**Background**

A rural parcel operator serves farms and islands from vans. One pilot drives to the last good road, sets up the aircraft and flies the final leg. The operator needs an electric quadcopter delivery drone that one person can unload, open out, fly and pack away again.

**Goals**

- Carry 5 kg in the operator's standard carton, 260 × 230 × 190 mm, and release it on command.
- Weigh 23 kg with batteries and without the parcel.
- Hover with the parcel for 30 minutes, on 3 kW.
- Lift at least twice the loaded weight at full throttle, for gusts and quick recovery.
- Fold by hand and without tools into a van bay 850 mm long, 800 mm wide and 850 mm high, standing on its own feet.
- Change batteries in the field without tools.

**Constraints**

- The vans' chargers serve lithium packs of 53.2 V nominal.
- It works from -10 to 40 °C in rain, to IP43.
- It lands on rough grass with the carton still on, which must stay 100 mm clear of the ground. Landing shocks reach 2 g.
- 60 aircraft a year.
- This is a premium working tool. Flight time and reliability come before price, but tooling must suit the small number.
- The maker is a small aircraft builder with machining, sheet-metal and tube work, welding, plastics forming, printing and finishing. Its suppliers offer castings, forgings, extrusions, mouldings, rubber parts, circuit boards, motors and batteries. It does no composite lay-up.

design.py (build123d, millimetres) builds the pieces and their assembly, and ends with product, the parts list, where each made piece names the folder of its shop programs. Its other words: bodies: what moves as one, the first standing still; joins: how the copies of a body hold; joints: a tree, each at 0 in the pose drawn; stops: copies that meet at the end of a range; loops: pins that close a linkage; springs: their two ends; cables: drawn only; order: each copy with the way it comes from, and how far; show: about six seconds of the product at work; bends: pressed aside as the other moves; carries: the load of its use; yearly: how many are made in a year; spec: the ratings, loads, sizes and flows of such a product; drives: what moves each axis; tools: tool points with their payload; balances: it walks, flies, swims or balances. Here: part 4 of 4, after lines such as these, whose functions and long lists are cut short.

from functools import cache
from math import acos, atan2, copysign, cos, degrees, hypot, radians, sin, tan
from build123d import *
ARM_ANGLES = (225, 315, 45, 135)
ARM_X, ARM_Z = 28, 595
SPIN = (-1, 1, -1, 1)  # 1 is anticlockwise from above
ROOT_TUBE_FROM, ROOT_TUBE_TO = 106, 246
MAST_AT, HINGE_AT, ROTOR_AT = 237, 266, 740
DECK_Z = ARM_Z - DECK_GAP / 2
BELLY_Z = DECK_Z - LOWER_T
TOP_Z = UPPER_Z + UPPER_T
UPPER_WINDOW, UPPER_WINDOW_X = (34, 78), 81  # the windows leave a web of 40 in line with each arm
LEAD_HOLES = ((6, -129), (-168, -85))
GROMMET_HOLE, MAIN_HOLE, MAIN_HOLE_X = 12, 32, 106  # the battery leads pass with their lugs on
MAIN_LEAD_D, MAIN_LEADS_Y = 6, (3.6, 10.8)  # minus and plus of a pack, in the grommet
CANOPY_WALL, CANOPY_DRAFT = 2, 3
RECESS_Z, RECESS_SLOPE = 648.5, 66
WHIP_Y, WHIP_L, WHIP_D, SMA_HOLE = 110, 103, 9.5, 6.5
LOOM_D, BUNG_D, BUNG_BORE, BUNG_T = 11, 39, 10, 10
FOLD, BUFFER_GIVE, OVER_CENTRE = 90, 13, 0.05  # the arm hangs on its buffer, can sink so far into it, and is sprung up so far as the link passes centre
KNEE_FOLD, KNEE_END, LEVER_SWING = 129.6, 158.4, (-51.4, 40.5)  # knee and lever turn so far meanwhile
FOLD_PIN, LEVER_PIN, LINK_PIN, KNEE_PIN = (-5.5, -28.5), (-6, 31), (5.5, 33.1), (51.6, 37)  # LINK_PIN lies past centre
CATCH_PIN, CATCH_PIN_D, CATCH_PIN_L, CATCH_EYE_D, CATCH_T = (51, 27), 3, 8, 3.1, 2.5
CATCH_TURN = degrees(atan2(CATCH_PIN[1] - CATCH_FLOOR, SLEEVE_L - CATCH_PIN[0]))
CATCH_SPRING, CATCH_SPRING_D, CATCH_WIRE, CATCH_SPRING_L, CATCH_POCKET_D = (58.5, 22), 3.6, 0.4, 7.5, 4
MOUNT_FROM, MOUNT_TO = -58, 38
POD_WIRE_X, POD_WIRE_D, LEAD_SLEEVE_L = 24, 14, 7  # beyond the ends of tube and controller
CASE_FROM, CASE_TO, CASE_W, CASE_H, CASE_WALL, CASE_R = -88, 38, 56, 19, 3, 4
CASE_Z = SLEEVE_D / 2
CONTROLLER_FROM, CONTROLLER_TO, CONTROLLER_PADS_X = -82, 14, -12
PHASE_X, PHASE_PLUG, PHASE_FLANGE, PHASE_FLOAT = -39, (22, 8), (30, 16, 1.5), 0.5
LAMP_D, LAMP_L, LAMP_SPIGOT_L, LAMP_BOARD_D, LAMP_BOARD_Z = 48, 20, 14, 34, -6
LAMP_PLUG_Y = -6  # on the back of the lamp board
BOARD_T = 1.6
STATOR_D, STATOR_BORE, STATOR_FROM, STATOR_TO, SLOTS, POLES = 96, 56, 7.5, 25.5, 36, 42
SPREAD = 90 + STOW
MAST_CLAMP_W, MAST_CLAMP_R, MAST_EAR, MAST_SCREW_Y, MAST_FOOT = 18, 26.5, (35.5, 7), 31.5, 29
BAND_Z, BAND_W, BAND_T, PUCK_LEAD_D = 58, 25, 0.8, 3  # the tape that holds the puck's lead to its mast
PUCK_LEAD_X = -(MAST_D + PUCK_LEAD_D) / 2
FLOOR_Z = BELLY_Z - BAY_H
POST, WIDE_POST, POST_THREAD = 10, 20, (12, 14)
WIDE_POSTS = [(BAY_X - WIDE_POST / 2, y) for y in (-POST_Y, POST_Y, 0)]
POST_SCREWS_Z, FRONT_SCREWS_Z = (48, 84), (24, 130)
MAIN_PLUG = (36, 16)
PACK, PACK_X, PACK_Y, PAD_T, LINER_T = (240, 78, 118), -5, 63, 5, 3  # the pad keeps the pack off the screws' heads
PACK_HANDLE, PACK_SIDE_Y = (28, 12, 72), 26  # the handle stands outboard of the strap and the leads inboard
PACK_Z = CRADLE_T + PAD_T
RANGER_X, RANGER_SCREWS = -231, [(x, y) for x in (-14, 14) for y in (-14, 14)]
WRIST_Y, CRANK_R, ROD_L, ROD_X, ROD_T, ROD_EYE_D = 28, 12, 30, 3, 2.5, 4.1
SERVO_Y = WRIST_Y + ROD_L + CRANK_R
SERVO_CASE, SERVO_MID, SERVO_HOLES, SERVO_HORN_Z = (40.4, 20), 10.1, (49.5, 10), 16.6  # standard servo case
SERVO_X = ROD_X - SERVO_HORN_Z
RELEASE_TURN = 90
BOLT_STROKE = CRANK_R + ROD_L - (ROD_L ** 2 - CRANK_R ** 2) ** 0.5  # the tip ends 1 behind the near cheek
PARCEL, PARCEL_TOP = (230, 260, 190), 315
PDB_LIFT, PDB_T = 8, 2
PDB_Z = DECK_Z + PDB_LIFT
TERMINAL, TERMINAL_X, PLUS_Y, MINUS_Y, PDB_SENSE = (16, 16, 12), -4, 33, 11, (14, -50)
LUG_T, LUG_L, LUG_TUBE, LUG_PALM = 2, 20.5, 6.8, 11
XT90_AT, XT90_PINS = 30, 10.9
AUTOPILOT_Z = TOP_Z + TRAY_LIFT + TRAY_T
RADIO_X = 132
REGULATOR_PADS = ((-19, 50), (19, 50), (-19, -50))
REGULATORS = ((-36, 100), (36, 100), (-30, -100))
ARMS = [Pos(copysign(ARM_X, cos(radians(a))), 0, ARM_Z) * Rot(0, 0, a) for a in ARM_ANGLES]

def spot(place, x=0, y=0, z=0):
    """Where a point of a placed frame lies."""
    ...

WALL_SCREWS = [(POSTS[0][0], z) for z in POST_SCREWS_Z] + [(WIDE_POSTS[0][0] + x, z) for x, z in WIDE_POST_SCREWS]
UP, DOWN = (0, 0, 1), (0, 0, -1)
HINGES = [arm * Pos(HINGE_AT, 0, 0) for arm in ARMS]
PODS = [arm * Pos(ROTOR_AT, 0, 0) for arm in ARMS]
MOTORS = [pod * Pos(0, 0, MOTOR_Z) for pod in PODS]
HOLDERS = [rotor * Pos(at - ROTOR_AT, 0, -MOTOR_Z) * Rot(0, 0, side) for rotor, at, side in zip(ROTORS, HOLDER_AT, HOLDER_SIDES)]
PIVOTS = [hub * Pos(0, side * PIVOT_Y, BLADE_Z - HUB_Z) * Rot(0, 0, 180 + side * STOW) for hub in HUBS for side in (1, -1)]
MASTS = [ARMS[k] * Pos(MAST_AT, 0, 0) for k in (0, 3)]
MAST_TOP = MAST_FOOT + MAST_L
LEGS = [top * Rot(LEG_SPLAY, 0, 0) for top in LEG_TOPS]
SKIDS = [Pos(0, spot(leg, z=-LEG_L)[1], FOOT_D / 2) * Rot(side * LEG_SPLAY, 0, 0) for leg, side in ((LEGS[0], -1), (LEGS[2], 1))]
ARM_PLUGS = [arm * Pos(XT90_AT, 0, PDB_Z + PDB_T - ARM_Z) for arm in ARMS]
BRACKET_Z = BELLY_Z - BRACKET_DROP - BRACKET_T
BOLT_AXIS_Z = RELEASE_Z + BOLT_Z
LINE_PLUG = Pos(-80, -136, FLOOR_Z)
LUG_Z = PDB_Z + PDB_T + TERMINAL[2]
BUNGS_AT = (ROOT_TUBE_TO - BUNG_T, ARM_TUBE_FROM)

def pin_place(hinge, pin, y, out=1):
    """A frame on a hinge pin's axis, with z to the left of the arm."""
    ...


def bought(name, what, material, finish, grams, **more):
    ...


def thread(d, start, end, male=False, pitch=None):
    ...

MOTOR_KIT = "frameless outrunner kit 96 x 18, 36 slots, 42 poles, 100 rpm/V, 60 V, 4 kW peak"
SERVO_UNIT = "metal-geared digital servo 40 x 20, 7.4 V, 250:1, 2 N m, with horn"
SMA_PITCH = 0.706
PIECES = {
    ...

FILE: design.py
    **bought("Stator core", MOTOR_KIT, "electrical steel", "#55683a paint", 375), **bought("Stator winding", MOTOR_KIT, "copper", "copper", 170),
    **bought("Magnet set", MOTOR_KIT, "neodymium magnet", "nickel", 72),
    **bought("Speed controller", "sensorless speed controller board 14S, 80 A, 150 A peak, with current limit, phase socket and 5 V lamp output", "FR4", "#1d5a34 plastic", 65),
    **bought("Battery pack", "lithium polymer battery 14S 53.2 V 16 Ah 15C, with protection board, 200 A fuse, thermistor and handle", "lithium pouch cells", "#26282c plastic", 4300),
    **bought("Battery strap", "hook-and-loop cinch strap 25 x 950", "fabric", "black fabric", 28, flexible=True),
    **bought("Battery socket", "anti-spark battery connector 60 V 200 A, 10 mm contacts, panel socket", "PA6", "black plastic", 32),
    **bought("Battery plug", "anti-spark battery connector 60 V 200 A, 10 mm contacts, cable plug", "PA6", "black plastic", 34),
    **bought("Arm socket", "XT90PW board socket, 90 A peak", "PA6", "#f0b818 plastic", 8), **bought("Arm plug", "XT90 cable plug, 90 A peak", "PA6", "#f0b818 plastic", 8),
    **bought("Line plug", "sealed in-line connector, 3 poles, 5 A", "PA6", "black plastic", 4),
    **bought("Regulator", "step-down regulator module 14S in, 5 to 12 V 5 A out", "aluminium", "#a32020 paint", 32),
    **bought("Autopilot", "flight controller 5 V 3 W with three inertial units and barometer", "aluminium", "#2a2c30 paint", 95),
    **bought("Radio", "control and telemetry radio 12 V 6 W, two aerial ports", "aluminium", "#8c9096 paint", 85),
    **bought("Modem", "LTE data modem 5 V 4 W", "aluminium", "#2a2c30 paint", 80),
    **bought("Satellite puck", "satellite receiver with compass and safety switch 5 V 0.5 W", "ABS", "black plastic", 40),
    **bought("Range sensor", "laser range sensor 5 V 0.7 W", "ABS", "black plastic", 38, threads=[thread(3, (x, y, 0), (x, y, -7)) for x, y in RANGER_SCREWS]),
    **bought("Aerial jack", "SMA bulkhead jack on coaxial lead", "brass", "brass", 4, threads=[thread(6.35, (0, 0, 11), (0, 0, 0), True, SMA_PITCH)]),
    **bought("Aerial nut", "SMA panel nut 1/4-36", "brass", "brass", 0.6, threads=[thread(6.35, (0, 0, 0), (0, 0, 3), pitch=SMA_PITCH)]),
    **bought("Whip aerial", "whip aerial 2.4 GHz with SMA plug", "ABS", "white plastic", 9, threads=[thread(6.35, (0, 0, 0), (0, 0, 6.5), pitch=SMA_PITCH)]),
    **bought("Down aerial", "LTE rod aerial with M5 stud", "ABS", "black plastic", 10, threads=[thread(5, (0, 0, 0), (0, 0, -5), True)]),
    **bought("Servo case", SERVO_UNIT, "pa6, glass-filled", "black plastic", 58),
    **bought("Servo output", SERVO_UNIT, "aluminium", "#b02424 paint", 4, threads=[thread(3, (CRANK_R, 0, SERVO_HORN_Z), (CRANK_R, 0, SERVO_HORN_Z - 4.5))]),
    **bought("Parcel hanger", "adhesive hang tab for cartons, 70 wide, with a slot for tape", "PET", "clear", 43, prop=True),
    **bought("Parcel tape", "glass filament strapping tape 48 wide, 500 N/cm", "PET", "clear", 16, prop=True, flexible=True),
    **bought("Parcel", "corrugated carton 230 x 260 x 190", "card", "#c69c74 paint", 190, prop=True),
}

ARM_NAMES = ("nose left", "tail left", "tail right", "nose right")
HOLDER_AWAY, DROP = (480, 480, 430, 480), PARCEL_TOP - PARCEL[2]  # the holders come right out of the rotors' discs


def copies(name, *numbers):
    return [f"{name}-{n}" for n in numbers]


def run(name, last, first=1):
    return copies(name, *range(first, last + 1))


def of(k, name, each=1):
    """The copies of a piece on arm, leg or side k."""
    return run(name, each * (k + 1), each * k + 1)


def one(k, name):
    return f"{name}-{k + 1}"


def heading(place, x=0, y=0, z=0):
    """Where a direction of a placed frame points."""
    return tuple(Vector(spot(place, x, y, z)) - place.position)


def arm_tube(k):
    return ("Nose arm tube-1", "Tail arm tube-1", "Tail arm tube-2", "Nose arm tube-2")[k]


def blades(k):
    return of(k // 2, "Anticlockwise blade" if SPIN[k] > 0 else "Clockwise blade", 2)


def thrust_washers(k, upper):
    return of(k + 4 * upper, "Thrust washer", 2)


def put(names, way=UP, travel=30, **more):
    return {"put": [names] if isinstance(names, str) else names, "from": way, "travel": travel, **more}


def group(name, first, *steps):
    return {"group": name, "steps": [{"put": [first]}, *steps]}


BODIES, JOINS, JOINTS, LOOPS, STOPS, SPRINGS, DRIVES = {"frame": []}, [], [], [], [], [], []

for k, name in enumerate(ARM_NAMES):
    hinge, pod = HINGES[k], PODS[k]
    across = heading(hinge, y=1)
    BODIES[f"{name} arm"] = [
        arm_tube(k), one(k + 4, "Loom bung"),
        *[one(k, piece) for piece in ("Hinge sleeve", "Fold bush", "Cross screw", "Motor mount", "Controller case", "Speed controller", "Controller lid", "Lead sleeve",
                                      "Phase plug", "Lamp cap", "Lamp board", "Lamp seal", "Motor base", "Stator core", "Stator winding", "Bearing spring",
                                      "Catch pin", "Catch spring", "Plug gasket", "Lid gasket")],
        *[copy for piece, each in (("Hinge pinch screw", 2), ("Mount pinch screw", 3), ("Pod screw", 4), ("Lid screw", 2), ("Lamp screw", 2),
                                   ("Hood screw", 2), ("Pod peg", 4), ("Motor screw", 4), ("Screw seal", 4), ("Outer ring", 2)) for copy in of(k, piece, each)]]
    BODIES[f"{name} lever"] = [one(k, "Latch lever"), *of(k, "Toggle pin", 2), *of(k, "Toggle clip", 2)]
    BODIES[f"{name} link"] = [one(k, "Latch link"), one(k, "Link pin")]
    BODIES[f"{name} catch"] = [one(k, "Safety catch")]
    BODIES[f"{name} rotor"] = [
        *[one(k, piece) for piece in ("Rotor bell", "Rotor ring", "Magnet set", "Rotor shaft", "Bearing spacer", "End washer", "End screw", "Propeller hub", "Hub bar")],
        *[copy for piece, each in (("Inner ring", 2), ("Hub screw", 4), ("Pivot sleeve", 2), ("Disc spring", 2), ("Blade bolt", 2)) for copy in of(k, piece, each)],
        *thrust_washers(k, False), *thrust_washers(k, True)]
    BODIES[f"{name} holder"] = [one(k, "Blade holder")]
    JOINS += [[one(k, a), one(k, b), how] for a, b, how in (
        ("Root tube", "Hinge base", "glue"), ("Fold bush", "Hinge sleeve", "glue"), ("Link pin", "Latch link", "glue"), ("Catch pin", "Hinge sleeve", "glue"),
        ("Speed controller", "Controller case", "glue"), ("Lamp board", "Lamp cap", "glue"), ("Stator core", "Motor base", "glue"),
        ("Rotor shaft", "Rotor bell", "press"), ("Rotor ring", "Rotor bell", "press"), ("Magnet set", "Rotor ring", "glue"), ("Arm plug", "Arm socket", "press"),
        ("Phase plug", "Speed controller", "press"), ("Lead sleeve", "Controller case", "glue"), ("Lead sleeve", "Motor mount", "glue"),
        ("Lid gasket", "Controller lid", "glue"), ("Plug gasket", "Phase plug", "glue"), ("Fold buffer", "Hinge base", "glue"), ("Arm seal", "Hinge base", "press"),
        ("Loom bung", "Root tube", "glue"), ("Terminal boot", "Power terminal", "press"))]
    JOINS += [[one(k + 4, "Loom bung"), arm_tube(k), "glue"]]
    JOINS += [[one(k, "Root tube"), cap, "clamp"] for cap in of(k, "Root cap", 2)]
    JOINS += [[arm_tube(k), one(k, clamp), "clamp"] for clamp in ("Hinge sleeve", "Motor mount")]
    JOINS += [[of(k, "Outer ring", 2)[0], one(k, "Motor base"), "press"]]
    JOINS += [[one(k, part), "Power board-1", "solder"] for part in ("Arm socket", "Power terminal")]
    unlatched, knee_pin = {f"{name} catch": CATCH_TURN}, of(k, "Toggle pin", 2)[1]
    JOINTS += [
        {"name": f"{name} lever", "type": "hinge", "on": "frame", "moves": f"{name} lever", "at": spot(hinge, LEVER_PIN[0], 0, LEVER_PIN[1]),
         "axis": heading(hinge, y=-1), "range": LEVER_SWING, "after": unlatched, "holds_by": [one(k, "Safety catch"), knee_pin]},
        {"name": f"{name} knee", "type": "hinge", "on": f"{name} lever", "moves": f"{name} link", "at": spot(hinge, KNEE_PIN[0], 0, KNEE_PIN[1]),
         "axis": heading(hinge, y=-1), "range": [0, KNEE_END], "after": unlatched},
        {"name": f"{name} fold", "type": "hinge", "on": "frame", "moves": f"{name} arm", "at": spot(hinge, FOLD_PIN[0], 0, FOLD_PIN[1]), "axis": across,
         "range": [-OVER_CENTRE, FOLD + BUFFER_GIVE], "after": unlatched, "holds_by": [one(k, "Latch link"), one(k, "Hinge sleeve")]},
        {"name": f"{name} catch", "type": "hinge", "on": f"{name} arm", "moves": f"{name} catch", "at": spot(hinge, CATCH_PIN[0], 0, CATCH_PIN[1]), "axis": across,
         "range": [0, CATCH_TURN]},
        {"name": f"{name} rotor", "type": "hinge", "on": f"{name} arm", "moves": f"{name} rotor", "at": spot(MOTORS[k]), "axis": (0, 0, SPIN[k])},
        {"name": f"{name} holder", "type": "slide", "on": f"{name} arm", "moves": f"{name} holder", "at": spot(HOLDERS[k]),
         "axis": heading(HOLDERS[k], y=-1), "range": [0, HOLDER_AWAY[k]], "loose": True}]
    LOOPS += [{"between": [f"{name} link", f"{name} arm"], "at": spot(hinge, LINK_PIN[0], 0, LINK_PIN[1]), "axis": across}]
    STOPS += [{"joint": f"{name} knee", "at": KNEE_END, "between": [one(k, "Hinge sleeve"), one(k, "Hinge base")]},
              {"joint": f"{name} knee", "at": 0, "between": [one(k, "Latch link"), one(k, "Hinge sleeve")]}]
    STOPS += [{"joint": f"{name} catch", "at": at, "between": [one(k, "Safety catch"), one(k, "Hinge sleeve")]} for at in (0, CATCH_TURN)]
    SPRINGS += [{"copy": one(k, "Catch spring"), "from": [f"{name} arm", spot(hinge, CATCH_SPRING[0], 0, CATCH_SPRING[1])],
                 "to": [f"{name} catch", spot(hinge, CATCH_SPRING[0], 0, CATCH_SPRING[1] + CATCH_SPRING_L)]}]
    DRIVES += [{"joint": f"{name} rotor", "by": [one(k, "Stator core"), one(k, "Magnet set")], "rated": 4, "peak": 10, "speed": 24000}]
    for i, (copy, side) in enumerate(zip(blades(k), (1, -1))):
        joint = f"{name} blade {i + 1}"
        BODIES[joint] = [copy, of(k, "Blade bush", 2)[i]]
        JOINTS += [{"name": joint, "type": "hinge", "on": f"{name} rotor", "moves": joint, "at": spot(PIVOTS[2 * k + i]), "axis": (0, 0, -side),
                    "range": [0, 2 * SPREAD], "holds_by": [thrust_washers(k, True)[i], copy]}]
        STOPS += [{"joint": joint, "at": at, "between": [copy, one(k, "Propeller hub")]} for at in (0, 2 * SPREAD)]

BODIES |= {"crank": ["Servo output-1", "Rod screw-2"], "rod": ["Release rod-1"], "bolt": ["Release bolt-1", "Rod screw-1"],
           "parcel": ["Parcel hanger-1", "Parcel-1", "Parcel tape-1"]}
JOINTS += [
    {"name": "release", "type": "hinge", "on": "frame", "moves": "crank", "at": (ROD_X, SERVO_Y, BOLT_AXIS_Z), "axis": (1, 0, 0), "range": [0, RELEASE_TURN]},
    {"name": "crank pin", "type": "hinge", "on": "crank", "moves": "rod", "at": (ROD_X, WRIST_Y + ROD_L, BOLT_AXIS_Z), "axis": (1, 0, 0)},
    {"name": "bolt", "type": "slide", "on": "frame", "moves": "bolt", "at": (0, 0, BOLT_AXIS_Z), "axis": (0, 1, 0)},
    {"name": "drop", "type": "slide", "on": "frame", "moves": "parcel", "at": (0, 0, BOLT_AXIS_Z), "axis": DOWN, "range": [0, DROP],
     "after": {"release": RELEASE_TURN}, "loose": True}]
LOOPS += [{"between": ["rod", "bolt"], "at": (ROD_X, WRIST_Y, BOLT_AXIS_Z), "axis": (1, 0, 0)}]
DRIVES += [{"joint": "release", "by": ["Servo case-1", "Servo output-1"], "rated": 0.7, "peak": 2, "speed": 300}]

JOINS += [[one(k, "Strut"), one(k, clamp), "clamp"] for k in range(4) for clamp in ("Leg socket", "Skid tee")]
JOINS += [[one(k + 4 * low, "Strut pin"), one(k, clamp), "press"] for k in range(4) for low, clamp in enumerate(("Leg socket", "Skid tee"))]
JOINS += [[one(k, part), one(k // 2, "Skid"), how] for k in range(4) for part, how in (("Skid tee", "glue"), ("Foot sleeve", "press"))]
JOINS += [[one(i, a), one(i, b), how] for i in range(2) for a, b, how in (
    ("Mast", "Mast foot", "glue"), ("Mast seat", "Mast", "glue"), ("Battery plug", "Battery socket", "press"))]
JOINS += [[one(i, "Mast foot"), one(k, "Hinge base"), "clamp"] for i, k in enumerate((0, 3))]
JOINS += [[pad, one(i, "Battery cradle"), "glue"] for i in range(2) for pad in (one(i, "Battery pad"), *of(i, "Stop pad", 2), *of(i, "Rail pad", 2))]
JOINS += [[rib, "Nose bracket-1", "glue"] for rib in run("Bracket rib", 2)]
JOINS += [["Rim seal-1", "Lower plate-1", "glue"], ["Slit pad-1", "Canopy-1", "glue"], ["Mast band-1", "Mast-1", "tie"]]
JOINS += [[pin, "Release body-1", "press"] for pin in run("Guide pin", 2)]
JOINS += [[one(i, "Battery strap"), one(i, "Battery pack"), "tie"] for i in range(2)]
JOINS += [[grommet, "Lower plate-1", "snap"] for grommet in (*run("Grommet", 2), "Main grommet-1")]
JOINS += [[damper, plate, "snap"] for damper in run("Damper", 4) for plate in ("Upper plate-1", "Autopilot tray-1")]
JOINS += [[module, "Lower plate-1", "glue"] for module in run("Regulator", 3)]
JOINS += [["Radio-1", "Upper plate-1", "glue"], ["Modem-1", "Upper plate-1", "glue"], ["Autopilot-1", "Autopilot tray-1", "glue"],
          ["Satellite puck-1", "Mast seat-1", "glue"], ["Line plug-1", "Bay floor-1", "glue"], ["Parcel hanger-1", "Parcel-1", "glue"],
          ["Parcel tape-1", "Parcel-1", "glue"]]


def lead(d, colour, *stations):
    """A cable through stations (point, way), on the frame unless a body is named before them."""
    return {"d": d, "finish": f"{colour} rubber", "through": [[*["frame"] * (len(s) == 2), *s] for s in stations]}


def on(body, place, point, way):
    return body, spot(place, *point), heading(place, *way)


def arm_leads(k):
    """Two supply wires and the throttle lead run down the arm in one braided sleeve. Beyond the hinge it lies in a long coil,
    which gives 65 of slack for the 40 that folding draws, and pulls it back in as the arm is raised."""
    arm, pod, body = ARMS[k], PODS[k], f"{ARM_NAMES[k]} arm"
    sx, sy = copysign(1, cos(radians(ARM_ANGLES[k]))), copysign(1, sin(radians(ARM_ANGLES[k])))
    floor, ahead, back = CASE_Z + CASE_WALL, (1, 0, 0), (-1, 0, 0)
    board, coil_r, quarter, swing = floor + BOARD_T, 12, 30, ((0, -1), (1, 0), (0, 1), (-1, 0))

    def down_the_tube(y, z):
        coil = [on(body, arm, (HINGE_AT + 60 + quarter * i, y + coil_r * a, z + coil_r * b), (1, -0.63 * b, 0.63 * a))
                for i in range(13) for a, b in [swing[i % 4]]]
        return [on("frame", arm, (ROOT_TUBE_FROM - 4, y, z - 6), ahead), on("frame", arm, (BUNGS_AT[0] + BUNG_T / 2, y, z), ahead),
                on(body, arm, (BUNGS_AT[1] + BUNG_T / 2, y, z), ahead), *coil, on(body, pod, (-6, y, z - 6), ahead)]

    def up_the_sleeve(x, y):
        return [on(body, pod, (POD_WIRE_X + x, y, z), UP) for z in (14, floor)]

    return [
        lead(LOOM_D, "black", *down_the_tube(0, 0)),
        *[lead(4.4, colour, on("frame", ARM_PLUGS[k], (40.6, s * XT90_PINS / 2, 5.2), ahead), *down_the_tube(s * 2.3, -1), *up_the_sleeve(0, s * 2.5),
               on(body, pod, (POD_WIRE_X - 13.4, s * 2.5, floor + 13.4), back), on(body, pod, (CONTROLLER_PADS_X, s * 3, board + 2.8), back))
          for s, colour in ((1, "black"), (-1, "red"))],
        lead(2.5, "grey", ((20 * sx, 24 * sy, PORT_Z), (0, sy, 0)), ((24 * sx, 64 * sy, TOP_Z), (0.3 * sx, 0, -1)), ((55 * sx, 56 * sy, 600), (sx, 0, -0.3)),
             *down_the_tube(0, 2.8), *up_the_sleeve(-4.3, 0), on(body, pod, (POD_WIRE_X - 12.3, 0, floor + 8), back), on(body, pod, (POD_WIRE_X - 20, 0, board), DOWN)),
        *[lead(3, "black", on(body, MOTORS[k], (PHASE_X, y, 2), UP), on(body, MOTORS[k], (PHASE_X, y, STATOR_FROM - 2), UP)) for y in (-6.5, 0, 6.5)],
        lead(2, "grey", on(body, pod, (CONTROLLER_TO - 2, 6, board), UP), on(body, pod, (POD_WIRE_X - 3, 7, floor + 8), (1, -0.3, 0)),
             on(body, pod, (POD_WIRE_X + 4, 0, floor), DOWN), on(body, pod, (POD_WIRE_X + 4, 0, 16), DOWN), on(body, pod, (14, 9, 6), back),
             on(body, pod, (-12, 11, 4), back), on(body, pod, (-12, 9, -11), ahead),  # a loop that lets the cap come off
             on(body, pod, (MOUNT_TO + LAMP_BOARD_Z - BOARD_T - 6, 0, LAMP_PLUG_Y), ahead))]


def battery_leads(s):
    """From a pack to its plug, and from the socket up through the lower plate to the lugs on the power board."""
    post, screws, plug_y = WIDE_POSTS[2][0], FLOOR_Z + POST_SCREWS_Z[1], s * (POST + MAIN_PLUG[1]) / 2
    middle, lug_z, lead_y = FLOOR_Z + PACK_Z + PACK[2] / 2, LUG_Z + LUG_TUBE / 2, s * (PACK_Y - PACK_SIDE_Y)
    return [cable for pole, lug_y, hole_y, colour in zip((-1, 1), (MINUS_Y, PLUS_Y), MAIN_LEADS_Y, ("black", "red")) for cable in (
        lead(MAIN_LEAD_D, colour, ((PACK_X + PACK[0] / 2, lead_y, middle + 5 * pole), (1, 0, 0)), ((post + 4 + 4 * pole, lead_y + 21 * s, middle - 26), (0, 0, -1)),
             ((post + 9 * pole, plug_y + 22 * s, FLOOR_Z + 14), (0, -s, 0)), ((post + 9 * pole, plug_y, screws - 48), UP)),
        lead(MAIN_LEAD_D, colour, ((post + 9 * pole, plug_y, screws - 6), UP), ((MAIN_HOLE_X, s * hole_y, BELLY_Z - 3), UP), ((MAIN_HOLE_X, s * hole_y, lug_z - 22), UP),
             ((MAIN_HOLE_X - 22, s * hole_y, lug_z), (-1, 0, 0)), ((TERMINAL_X + LUG_L, s * lug_y, lug_z), (-1, 0, 0))))]


PORT_Z, RADIO_PORT_Z, REGULATOR_PORT_Z = AUTOPILOT_Z + 12, TOP_Z + 9, DECK_Z + 6
BAY_HOLE, NOSE_HOLE = LEAD_HOLES
MAST_X, MAST_Y, _ = spot(MASTS[0])
DOWN_THE_BAY = [((*BAY_HOLE, BELLY_Z - 12), DOWN), ((19, -127, 495), DOWN), ((-2, -129, 447), (-1, 0, -0.9)), ((-42, -133, 423), (-1, -0.1, -0.35))]


def through_nose_hole(dx, dy):
    """From the nose window of the upper plate, between the plates and down through the grommet."""
    x, y = NOSE_HOLE[0] + dx, NOSE_HOLE[1] + dy
    return [((-UPPER_WINDOW_X + 5 * dx, -30 + 3 * dy, TOP_Z), DOWN), ((-125, -38 + 3 * dy, 600 + 3 * dx), (-1, -0.3, 0)), ((x, y, DECK_Z + 6), DOWN), ((x, y, BELLY_Z - 3), DOWN)]


# Supply rails
#   53.2 V: two 14S 16 Ah packs in parallel, each with its fuse; 65 A in hover with the parcel, 140 A at 1.7 g and 320 A for seconds at full throttle.
#     8 AWG leads and 200 A anti-spark plugs, which are the main switch, go to bolted terminals on the power board, which is laid out for 330 A.
#     An XT90 and two 12 AWG wires feed each speed controller. It limits its supply to 80 A, so that the motor's 10 N m are had up to 3,400 rpm;
#     it drives the three phases through their plug, without sensors, and gives its lamp 5 V, 0.2 A.
#   Each regulator has a 3 A fuse of its own, in a holder on the power board. A lead of several cores is drawn as one
#   5 V 5 A: regulator 1, for the autopilot and through it the satellite puck, range sensor and modem.
#   12 V 5 A: regulator 2, for the radio.
#   7.4 V 5 A: regulator 3, for the autopilot's servo rail, which is live only when the release is armed; the sleeved lead takes it to the servo.
#   Each speed controller has a throttle lead from the autopilot and stops without its signal, which the puck's safety switch and the stop
#     switch on the pilot's transmitter both cut.
CABLES = [
    *[cable for k in range(4) for cable in arm_leads(k)], *battery_leads(-1), *battery_leads(1),
    *[lead(3, "red", ((x, y, PDB_Z + PDB_T), UP), ((x, y + copysign(13, y), PDB_Z + 15), (0, y, 0)),
           ((rx - copysign(12, rx), ry - copysign(15, ry), REGULATOR_PORT_Z), (0, y, 0))) for (x, y), (rx, ry) in zip(REGULATOR_PADS, REGULATORS)],
    *[lead(3, "red", ((x + copysign(12, x), y - copysign(15, y), REGULATOR_PORT_Z), (0, -y, 0)), ((copysign(52, x), copysign(68, y), 592), UP),
           ((copysign(UPPER_WINDOW_X, x), port[1], TOP_Z - 3), UP), (port, (way, 0, 0)))
      for (x, y), port, way in zip(REGULATORS, ((-49, 14, PORT_Z), (RADIO_X - 24, 26, RADIO_PORT_Z), (-49, -14, PORT_Z)), (1, 1, 1))],
    *[lead(3, "grey", ((s * 49, 0, PORT_Z), (s, 0, 0)), ((s * (RADIO_X - 24), 0, RADIO_PORT_Z), (s, 0, 0))) for s in (-1, 1)],
    lead(2.5, "grey", ((*PDB_SENSE, PDB_Z + PDB_T), UP), ((34, -34, 608), (1, 0.5, 0)), ((UPPER_WINDOW_X, -14, TOP_Z), UP), ((49, -14, PORT_Z), (-1, 0, 0))),
    # The aerials' leads lie in a loop, which lets the canopy be lifted 250 and set aside
    *[lead(2, "black", ((RADIO_X, s * 37, RADIO_PORT_Z), (0, s, 0)), ((85, s * 98, TOP_Z + 5), (-1, 0.8 * s, 0)), ((20, s * (WHIP_Y + 24), TOP_Z + 4), (-1, 0, 0)),
           ((-65, s * (WHIP_Y + 24), TOP_Z + 4), (-1, 0, 0)), ((-77, s * (WHIP_Y + 12), TOP_Z + 4), (0, -s, 0)), ((-65, s * WHIP_Y, TOP_Z + 4), (1, 0, 0)),
           ((-12, s * WHIP_Y, TOP_Z + 4), (1, 0, 0)), ((0, s * WHIP_Y, RECESS_Z - CANOPY_WALL - 9), UP)) for s in (-1, 1)],
    lead(2, "black", ((24 - RADIO_X, -26, RADIO_PORT_Z), (1, 0, 0)), *through_nose_hole(-2, -1), ((-185, -125, BELLY_Z - 12), (-0.3, -1, 0)),
         ((MAST_X + 1, MAST_Y + 5, ARM_Z - MAST_FOOT - 10), (-0.2, -1, 0))),
    lead(PUCK_LEAD_D, "black", ((-49, -7, PORT_Z), (-1, 0, 0)), *through_nose_hole(0.5, -1.5), ((-198, -112, BELLY_Z - 14), (-1, -1, 0)), on("frame", MASTS[0], (-15, -31, -12), UP),
         on("frame", MASTS[0], (-13, -8, 38), (0.2, 0.5, 1)), *[on("frame", MASTS[0], (PUCK_LEAD_X, 0, z), UP) for z in (BAND_Z, BAND_Z + BAND_W)],
         on("frame", MASTS[0], (-18, 0, MAST_TOP - 4), (-1, 0, 0.3)), on("frame", MASTS[0], (-27, 0, MAST_TOP + 9), UP)),
    lead(2.5, "black", ((-49, 7, PORT_Z), (-1, 0, 0)), *through_nose_hole(1, 2), ((-172, -50, BRACKET_Z - 10), (0, 1, 0)), ((RANGER_X + 31, -8, BRACKET_Z - 9), (-1, 0, 0))),
    lead(7, "black", ((0, -24, PORT_Z), (0, -1, 0)), ((2, -72, TOP_Z), (0, -0.7, -0.7)), ((*BAY_HOLE, DECK_Z + 6), DOWN), *DOWN_THE_BAY, (spot(LINE_PLUG, 12, 0, 4.5), (-1, 0, 0))),
    lead(14, "black", *DOWN_THE_BAY),  # its braided sleeve
    lead(3, "orange", (spot(LINE_PLUG, -12, 0, 4.5), (-1, 0, 0)), ((-126, -145, FLOOR_Z - 14), DOWN), ((-91, -145, FLOOR_Z - 44), (1, 0, 0)),
         ((-28, -143, FLOOR_Z - 17), (1, 0, 0)), ((36, -140, FLOOR_Z - 50), (1, 0, 0)), ((72, -115, FLOOR_Z - 38), (0, 1, 0)),
         ((-20, -50, FLOOR_Z - 24), (-1, 0.8, 0)), ((SERVO_X - 28, 0, BOLT_AXIS_Z), (0, 1, 0)), ((SERVO_X - 22, SERVO_Y - SERVO_MID, BOLT_AXIS_Z), (0, 1, 0)))]


def arm_steps(k):
    """Motor, pod, propeller and arm are built on the bench."""
    name, arm = ARM_NAMES[k], ARMS[k]
    out, inward, left, right = heading(arm, x=1), heading(arm, x=-1), heading(arm, y=1), heading(arm, y=-1)
    (outer_low, outer_high), (inner_low, inner_high) = of(k, "Outer ring", 2), of(k, "Inner ring", 2)
    return [
        group(f"{name} bell", one(k, "Rotor bell"), put(one(k, "Rotor shaft"), UP, 40), put(one(k, "Rotor ring"), DOWN, 10), put(one(k, "Magnet set"), DOWN, 30)),
        group(f"{name} motor", one(k, "Motor base"), put([one(k, "Stator core"), one(k, "Stator winding")]), put(one(k, "Phase plug"), DOWN, 10),
              put(one(k, "Plug gasket"), DOWN, 20),
              put([outer_low, inner_low], DOWN, 20), put(one(k, "Bearing spacer"), UP, 25), put(one(k, "Bearing spring"), UP, 15), put([outer_high, inner_high], UP, 10),
              put(f"@{name} bell", UP, 35), put(one(k, "End washer"), DOWN, 15), put(one(k, "End screw"), DOWN, 25),
              put(one(k, "Controller lid"), DOWN, 25), put(of(k, "Screw seal", 4), DOWN, 10), put(of(k, "Motor screw", 4), DOWN, 20), put(one(k, "Lid gasket"), DOWN, 20)),
        group(f"{name} lamp", one(k, "Lamp cap"), put(one(k, "Lamp board"), inward, 12), put(one(k, "Lamp seal"), inward, 14)),
        group(f"{name} pod", one(k, "Controller case"), put(one(k, "Lead sleeve"), DOWN, 10), put(one(k, "Speed controller")),
              put(f"@{name} motor", UP, 20), put(of(k, "Lid screw", 2) + of(k, "Hood screw", 2), UP, 25),
              put(one(k, "Motor mount"), DOWN, 10), put(of(k, "Pod screw", 4), DOWN, 90)),
        group(f"{name} propeller", one(k, "Propeller hub"), put(of(k, "Pivot sleeve", 2)), put(thrust_washers(k, False)), *[put(BODIES[f"{name} blade {i}"]) for i in (1, 2)[::-SPIN[k]]],
              put(thrust_washers(k, True)), put(of(k, "Disc spring", 2)), put(one(k, "Hub bar")), put(of(k, "Blade bolt", 2), UP, 35)),
        group(f"{name} tube", arm_tube(k), put(one(k + 4, "Loom bung"), inward, 15)),
        group(f"{name} arm", one(k, "Hinge sleeve"), put(one(k, "Fold bush"), left, 20), put(f"@{name} tube", out, 65), put(one(k, "Cross screw"), left, 10),
              put(of(k, "Hinge pinch screw", 2), left), put(one(k, "Catch spring"), UP, 15), put(one(k, "Safety catch"), UP, 15), put(one(k, "Catch pin"), left),
              put(one(k, "Latch link"), UP, 15), put(one(k, "Link pin"), left), put(f"@{name} pod", out, 130),
              put(of(k, "Pod peg", 4)[:2], right, 10), put(of(k, "Pod peg", 4)[2:], left, 10), put(of(k, "Mount pinch screw", 3), left),
              put(f"@{name} lamp", out, 20), put(of(k, "Lamp screw", 2)[0], right, 12), put(of(k, "Lamp screw", 2)[1], left, 12)),
        group(f"{name} stub", one(k, "Root tube"), put(one(k, "Loom bung"), out, 15)),
        group(f"{name} root", one(k, "Hinge base"), put(one(k, "Arm seal"), inward, 20), put(f"@{name} stub", inward, 60), put(one(k, "Root screw"), left, 10),
              put(one(k, "Stop shim"), out, 10), put(one(k, "Stop screw"), out, 15), put(one(k, "Fold buffer"), out, 20))]


def hinge_steps(k):
    arm = ARMS[k]
    left, clip_way = heading(arm, y=1), heading(pin_place(arm, FOLD_PIN, 0), x=-1)
    return [put(f"@{ARM_NAMES[k]} arm", heading(arm, x=1), 20), put(one(k, "Fold pin"), left, 50), put(one(k, "Fold clip"), clip_way, 12),
            put(one(k, "Latch lever"), UP, 25), put(of(k, "Toggle pin", 2), left, 50), put(of(k, "Toggle clip", 2), clip_way, 8)]

def leg_steps(i):
    skid, up = SKIDS[i], heading(SKIDS[i], z=1)
    tees, ends, side = of(i, "Skid tee", 2), of(i, "Foot sleeve", 2), heading(skid, y=-1)
    return [group(f"leg frame {i + 1}", one(i, "Skid"), put(tees[0], (-1, 0, 0), 240), put(tees[1], (1, 0, 0), 240), put(of(i, "Skid screw", 4), side, 10),
                  put(of(i, "Strut", 2), up, 40), put(of(i, "Tee pinch screw", 4), side), put(of(i + 2, "Strut pin", 2), side), put(ends[0], (-1, 0, 0), 100), put(ends[1], (1, 0, 0), 100)),
            put(f"@leg frame {i + 1}", heading(skid, z=-1), 40)]


WALL_COUNT = len(WALL_SCREWS)
ORDER = [
    {"put": ["Lower plate-1"]}, put(run("Root saddle", 8)), put(run("Saddle screw", 16), DOWN),
    put(run("Board post", 4)), put(run("Board post screw", 4), DOWN), put([*run("Grommet", 2), "Main grommet-1"], UP, 10),
    put(run("Bay post", 4) + run("Tail post", 3), DOWN), put(run("Post screw", 7)),
    put("Battery socket-1", (0, -1, 0)), put(of(0, "Socket screw", 2), (0, -1, 0)), put("Battery socket-2", (0, 1, 0)), put(of(1, "Socket screw", 2), (0, 1, 0)),
    put("Bay side-1", (0, -1, 0), 5), put(of(0, "Side screw", WALL_COUNT), (0, -1, 0), 10), put("Bay side-2", (0, 1, 0), 5),
    put(of(1, "Side screw", WALL_COUNT), (0, 1, 0), 10), put("Bay front-1", (-1, 0, 0), 5), put(run("Front screw", 4), (-1, 0, 0), 10),
    put(run("Bracket post", 4), DOWN), put(run("Bracket screw", 4)), put(run("Leg socket", 4), DOWN), put(run("Leg rib", 4)), put(run("Leg screw", 16)),
    put("Rim seal-1", UP, 60),
    group("power board", "Power board-1", put(run("Arm socket", 4) + run("Power terminal", 4))), put("@power board"), put(run("Deck pillar", 4)),
    put(run("Cable lug", 4)), put(run("Terminal screw", 4)), put(run("Terminal boot", 4)), put(run("Regulator", 3)),
    *[step for k in range(4) for step in arm_steps(k)],
    *[put(f"@{name} root") for name in ARM_NAMES], put(run("Root cap", 8)), put(run("Peg screw", 4), UP, 12), put(run("Clamp screw", 16)),
    group("floor", "Bay floor-1", put(run("Battery cradle", 2)), put(run("Cradle screw", 8)), put(run("Cradle nut", 8), DOWN), put(run("Battery pad", 2)),
          put(run("Stop pad", 4), (1, 0, 0), 10), put(copies("Rail pad", 1, 3), (0, 1, 0), 10), put(copies("Rail pad", 2, 4), (0, -1, 0), 10)),
    put("@floor", DOWN, 40), put(run("Floor screw", 5), DOWN), put("Line plug-1", UP, 10),
    group("bracket", "Nose bracket-1", put(run("Bracket rib", 2)), put("Range sensor-1", DOWN), put(run("Sensor screw", 4))), put("@bracket", DOWN), put(run("Bracket screw", 8, 5), DOWN),
    group("release", "Release body-1", put(run("Guide pin", 2), (0, -1, 0), 25), put("Release bolt-1", (0, 1, 0), 32),
          put(["Servo case-1", "Servo output-1"], (1, 0, 0), 50),
          put(run("Servo screw", 4), (1, 0, 0), 12, aside={"Servo output-1": (8, 0, 0)})),  # the horn is off its spline for these
    put("@release", DOWN), put(run("Release screw", 2), DOWN),
    *leg_steps(0), *leg_steps(1), *[put(one(k, "Socket pinch screw"), heading(LEGS[k], x=1)) for k in range(4)],
    *[put(one(k, "Strut pin"), heading(LEGS[k], x=1)) for k in range(4)],
    *[step for k in range(4) for step in hinge_steps(k)], *[put(one(k, "Arm plug"), heading(ARMS[k], x=1), 14) for k in range(4)],
    group("upper deck", "Upper plate-1", put(run("Canopy post", 4)), put(run("Canopy post screw", 4), DOWN), put(run("Damper", 4)), put("Autopilot tray-1"),
          put("Autopilot-1"), put(["Radio-1", "Modem-1"])),
    put("@upper deck"), put(run("Deck screw", 16)), put(run("Rib screw", 8)), put(run("Pillar screw", 4)),
    group("canopy", "Canopy-1", put("Slit pad-1", (-1, 0, 0), 10), put(run("Aerial jack", 2), DOWN), put(run("Aerial nut", 2)), put(run("Whip aerial", 2))),
    put("@canopy", UP, 110), put(run("Canopy washer", 4)), put(run("Canopy screw", 4)),
    put(run("Mast strap", 2), DOWN), put(run("Mast foot", 2)), put(run("Mast screw", 4)), put(run("Mast", 2)), put(run("Mast seat", 2)),
    put("Satellite puck-1"), {"put": ["Mast band-1"], "in_place": "wound"}, put("Down aerial-1", DOWN),
    *[step for k, name in enumerate(ARM_NAMES) for step in (
        put(f"@{name} propeller"), put(of(k, "Hub screw", 4)), put(one(k, "Blade holder"), heading(HOLDERS[k], y=-1), 130))],
    put(run("Battery pack", 2), (1, 0, 0), 280), {"put": run("Battery strap", 2), "in_place": "threaded"}, put(run("Battery plug", 2), DOWN, 14),
    group("parcel", "Parcel-1", put("Parcel hanger-1"), {"put": ["Parcel tape-1"], "in_place": "wound"}),
    put("@parcel", DOWN, 30, aside={"Release bolt-1": (0, BOLT_STROKE, 0)}), put("Release rod-1", (1, 0, 0)), put(run("Rod screw", 2), (1, 0, 0))]


def on_all(joint, value):
    return {f"{name} {joint}": value for name in ARM_NAMES}


product = {
    "name": "Delivery quadcopter", "yearly": 60, "pieces": PIECES, "bodies": BODIES, "joins": JOINS, "joints": JOINTS, "loops": LOOPS, "stops": STOPS,
    "bends": [[one(k, "Fold buffer"), one(k, "Hinge sleeve")] for k in range(4)], "springs": SPRINGS, "drives": DRIVES, "balances": True, "cables": CABLES, "order": ORDER,
    "tools": [{"on": "Release bolt-1", "at": (0, 0, BOLT_AXIS_Z), "payload_kg": 5}],
    "carries": [{"on": ["Release bolt-1"], "newtons": 50}],
    "show": [{"move": on_all("catch", CATCH_TURN), "seconds": 0.2}, {"move": on_all("knee", KNEE_FOLD), "seconds": 1.1}, {"move": on_all("knee", 0), "seconds": 1.1},
             {"move": on_all("catch", 0), "seconds": 0.1},
             {"move": {f"{name} holder": away for name, away in zip(ARM_NAMES, HOLDER_AWAY)}, "seconds": 0.6},
             {"move": on_all("blade 1", SPREAD) | on_all("blade 2", SPREAD), "seconds": 0.8},
             {"move": on_all("rotor", 1080), "seconds": 1.5, "steady": True, "light": True},
             {"move": on_all("rotor", 1440) | {"release": RELEASE_TURN}, "seconds": 0.5, "steady": True},
             {"move": on_all("rotor", 1800) | {"drop": DROP}, "seconds": 0.5, "steady": True}],
    "spec": {"grams": 23000, "volts": 53.2, "watts": 3000, "ip": 43, "run_hours": 0.5, "loads": [{"on": "Motor mount-1", "newtons": 260, "way": UP}],
             "work": [{"drive": "release", "by": "motor", "out": "bolt", "travel": 14, "newtons": 30, "rated": 700}]},
}
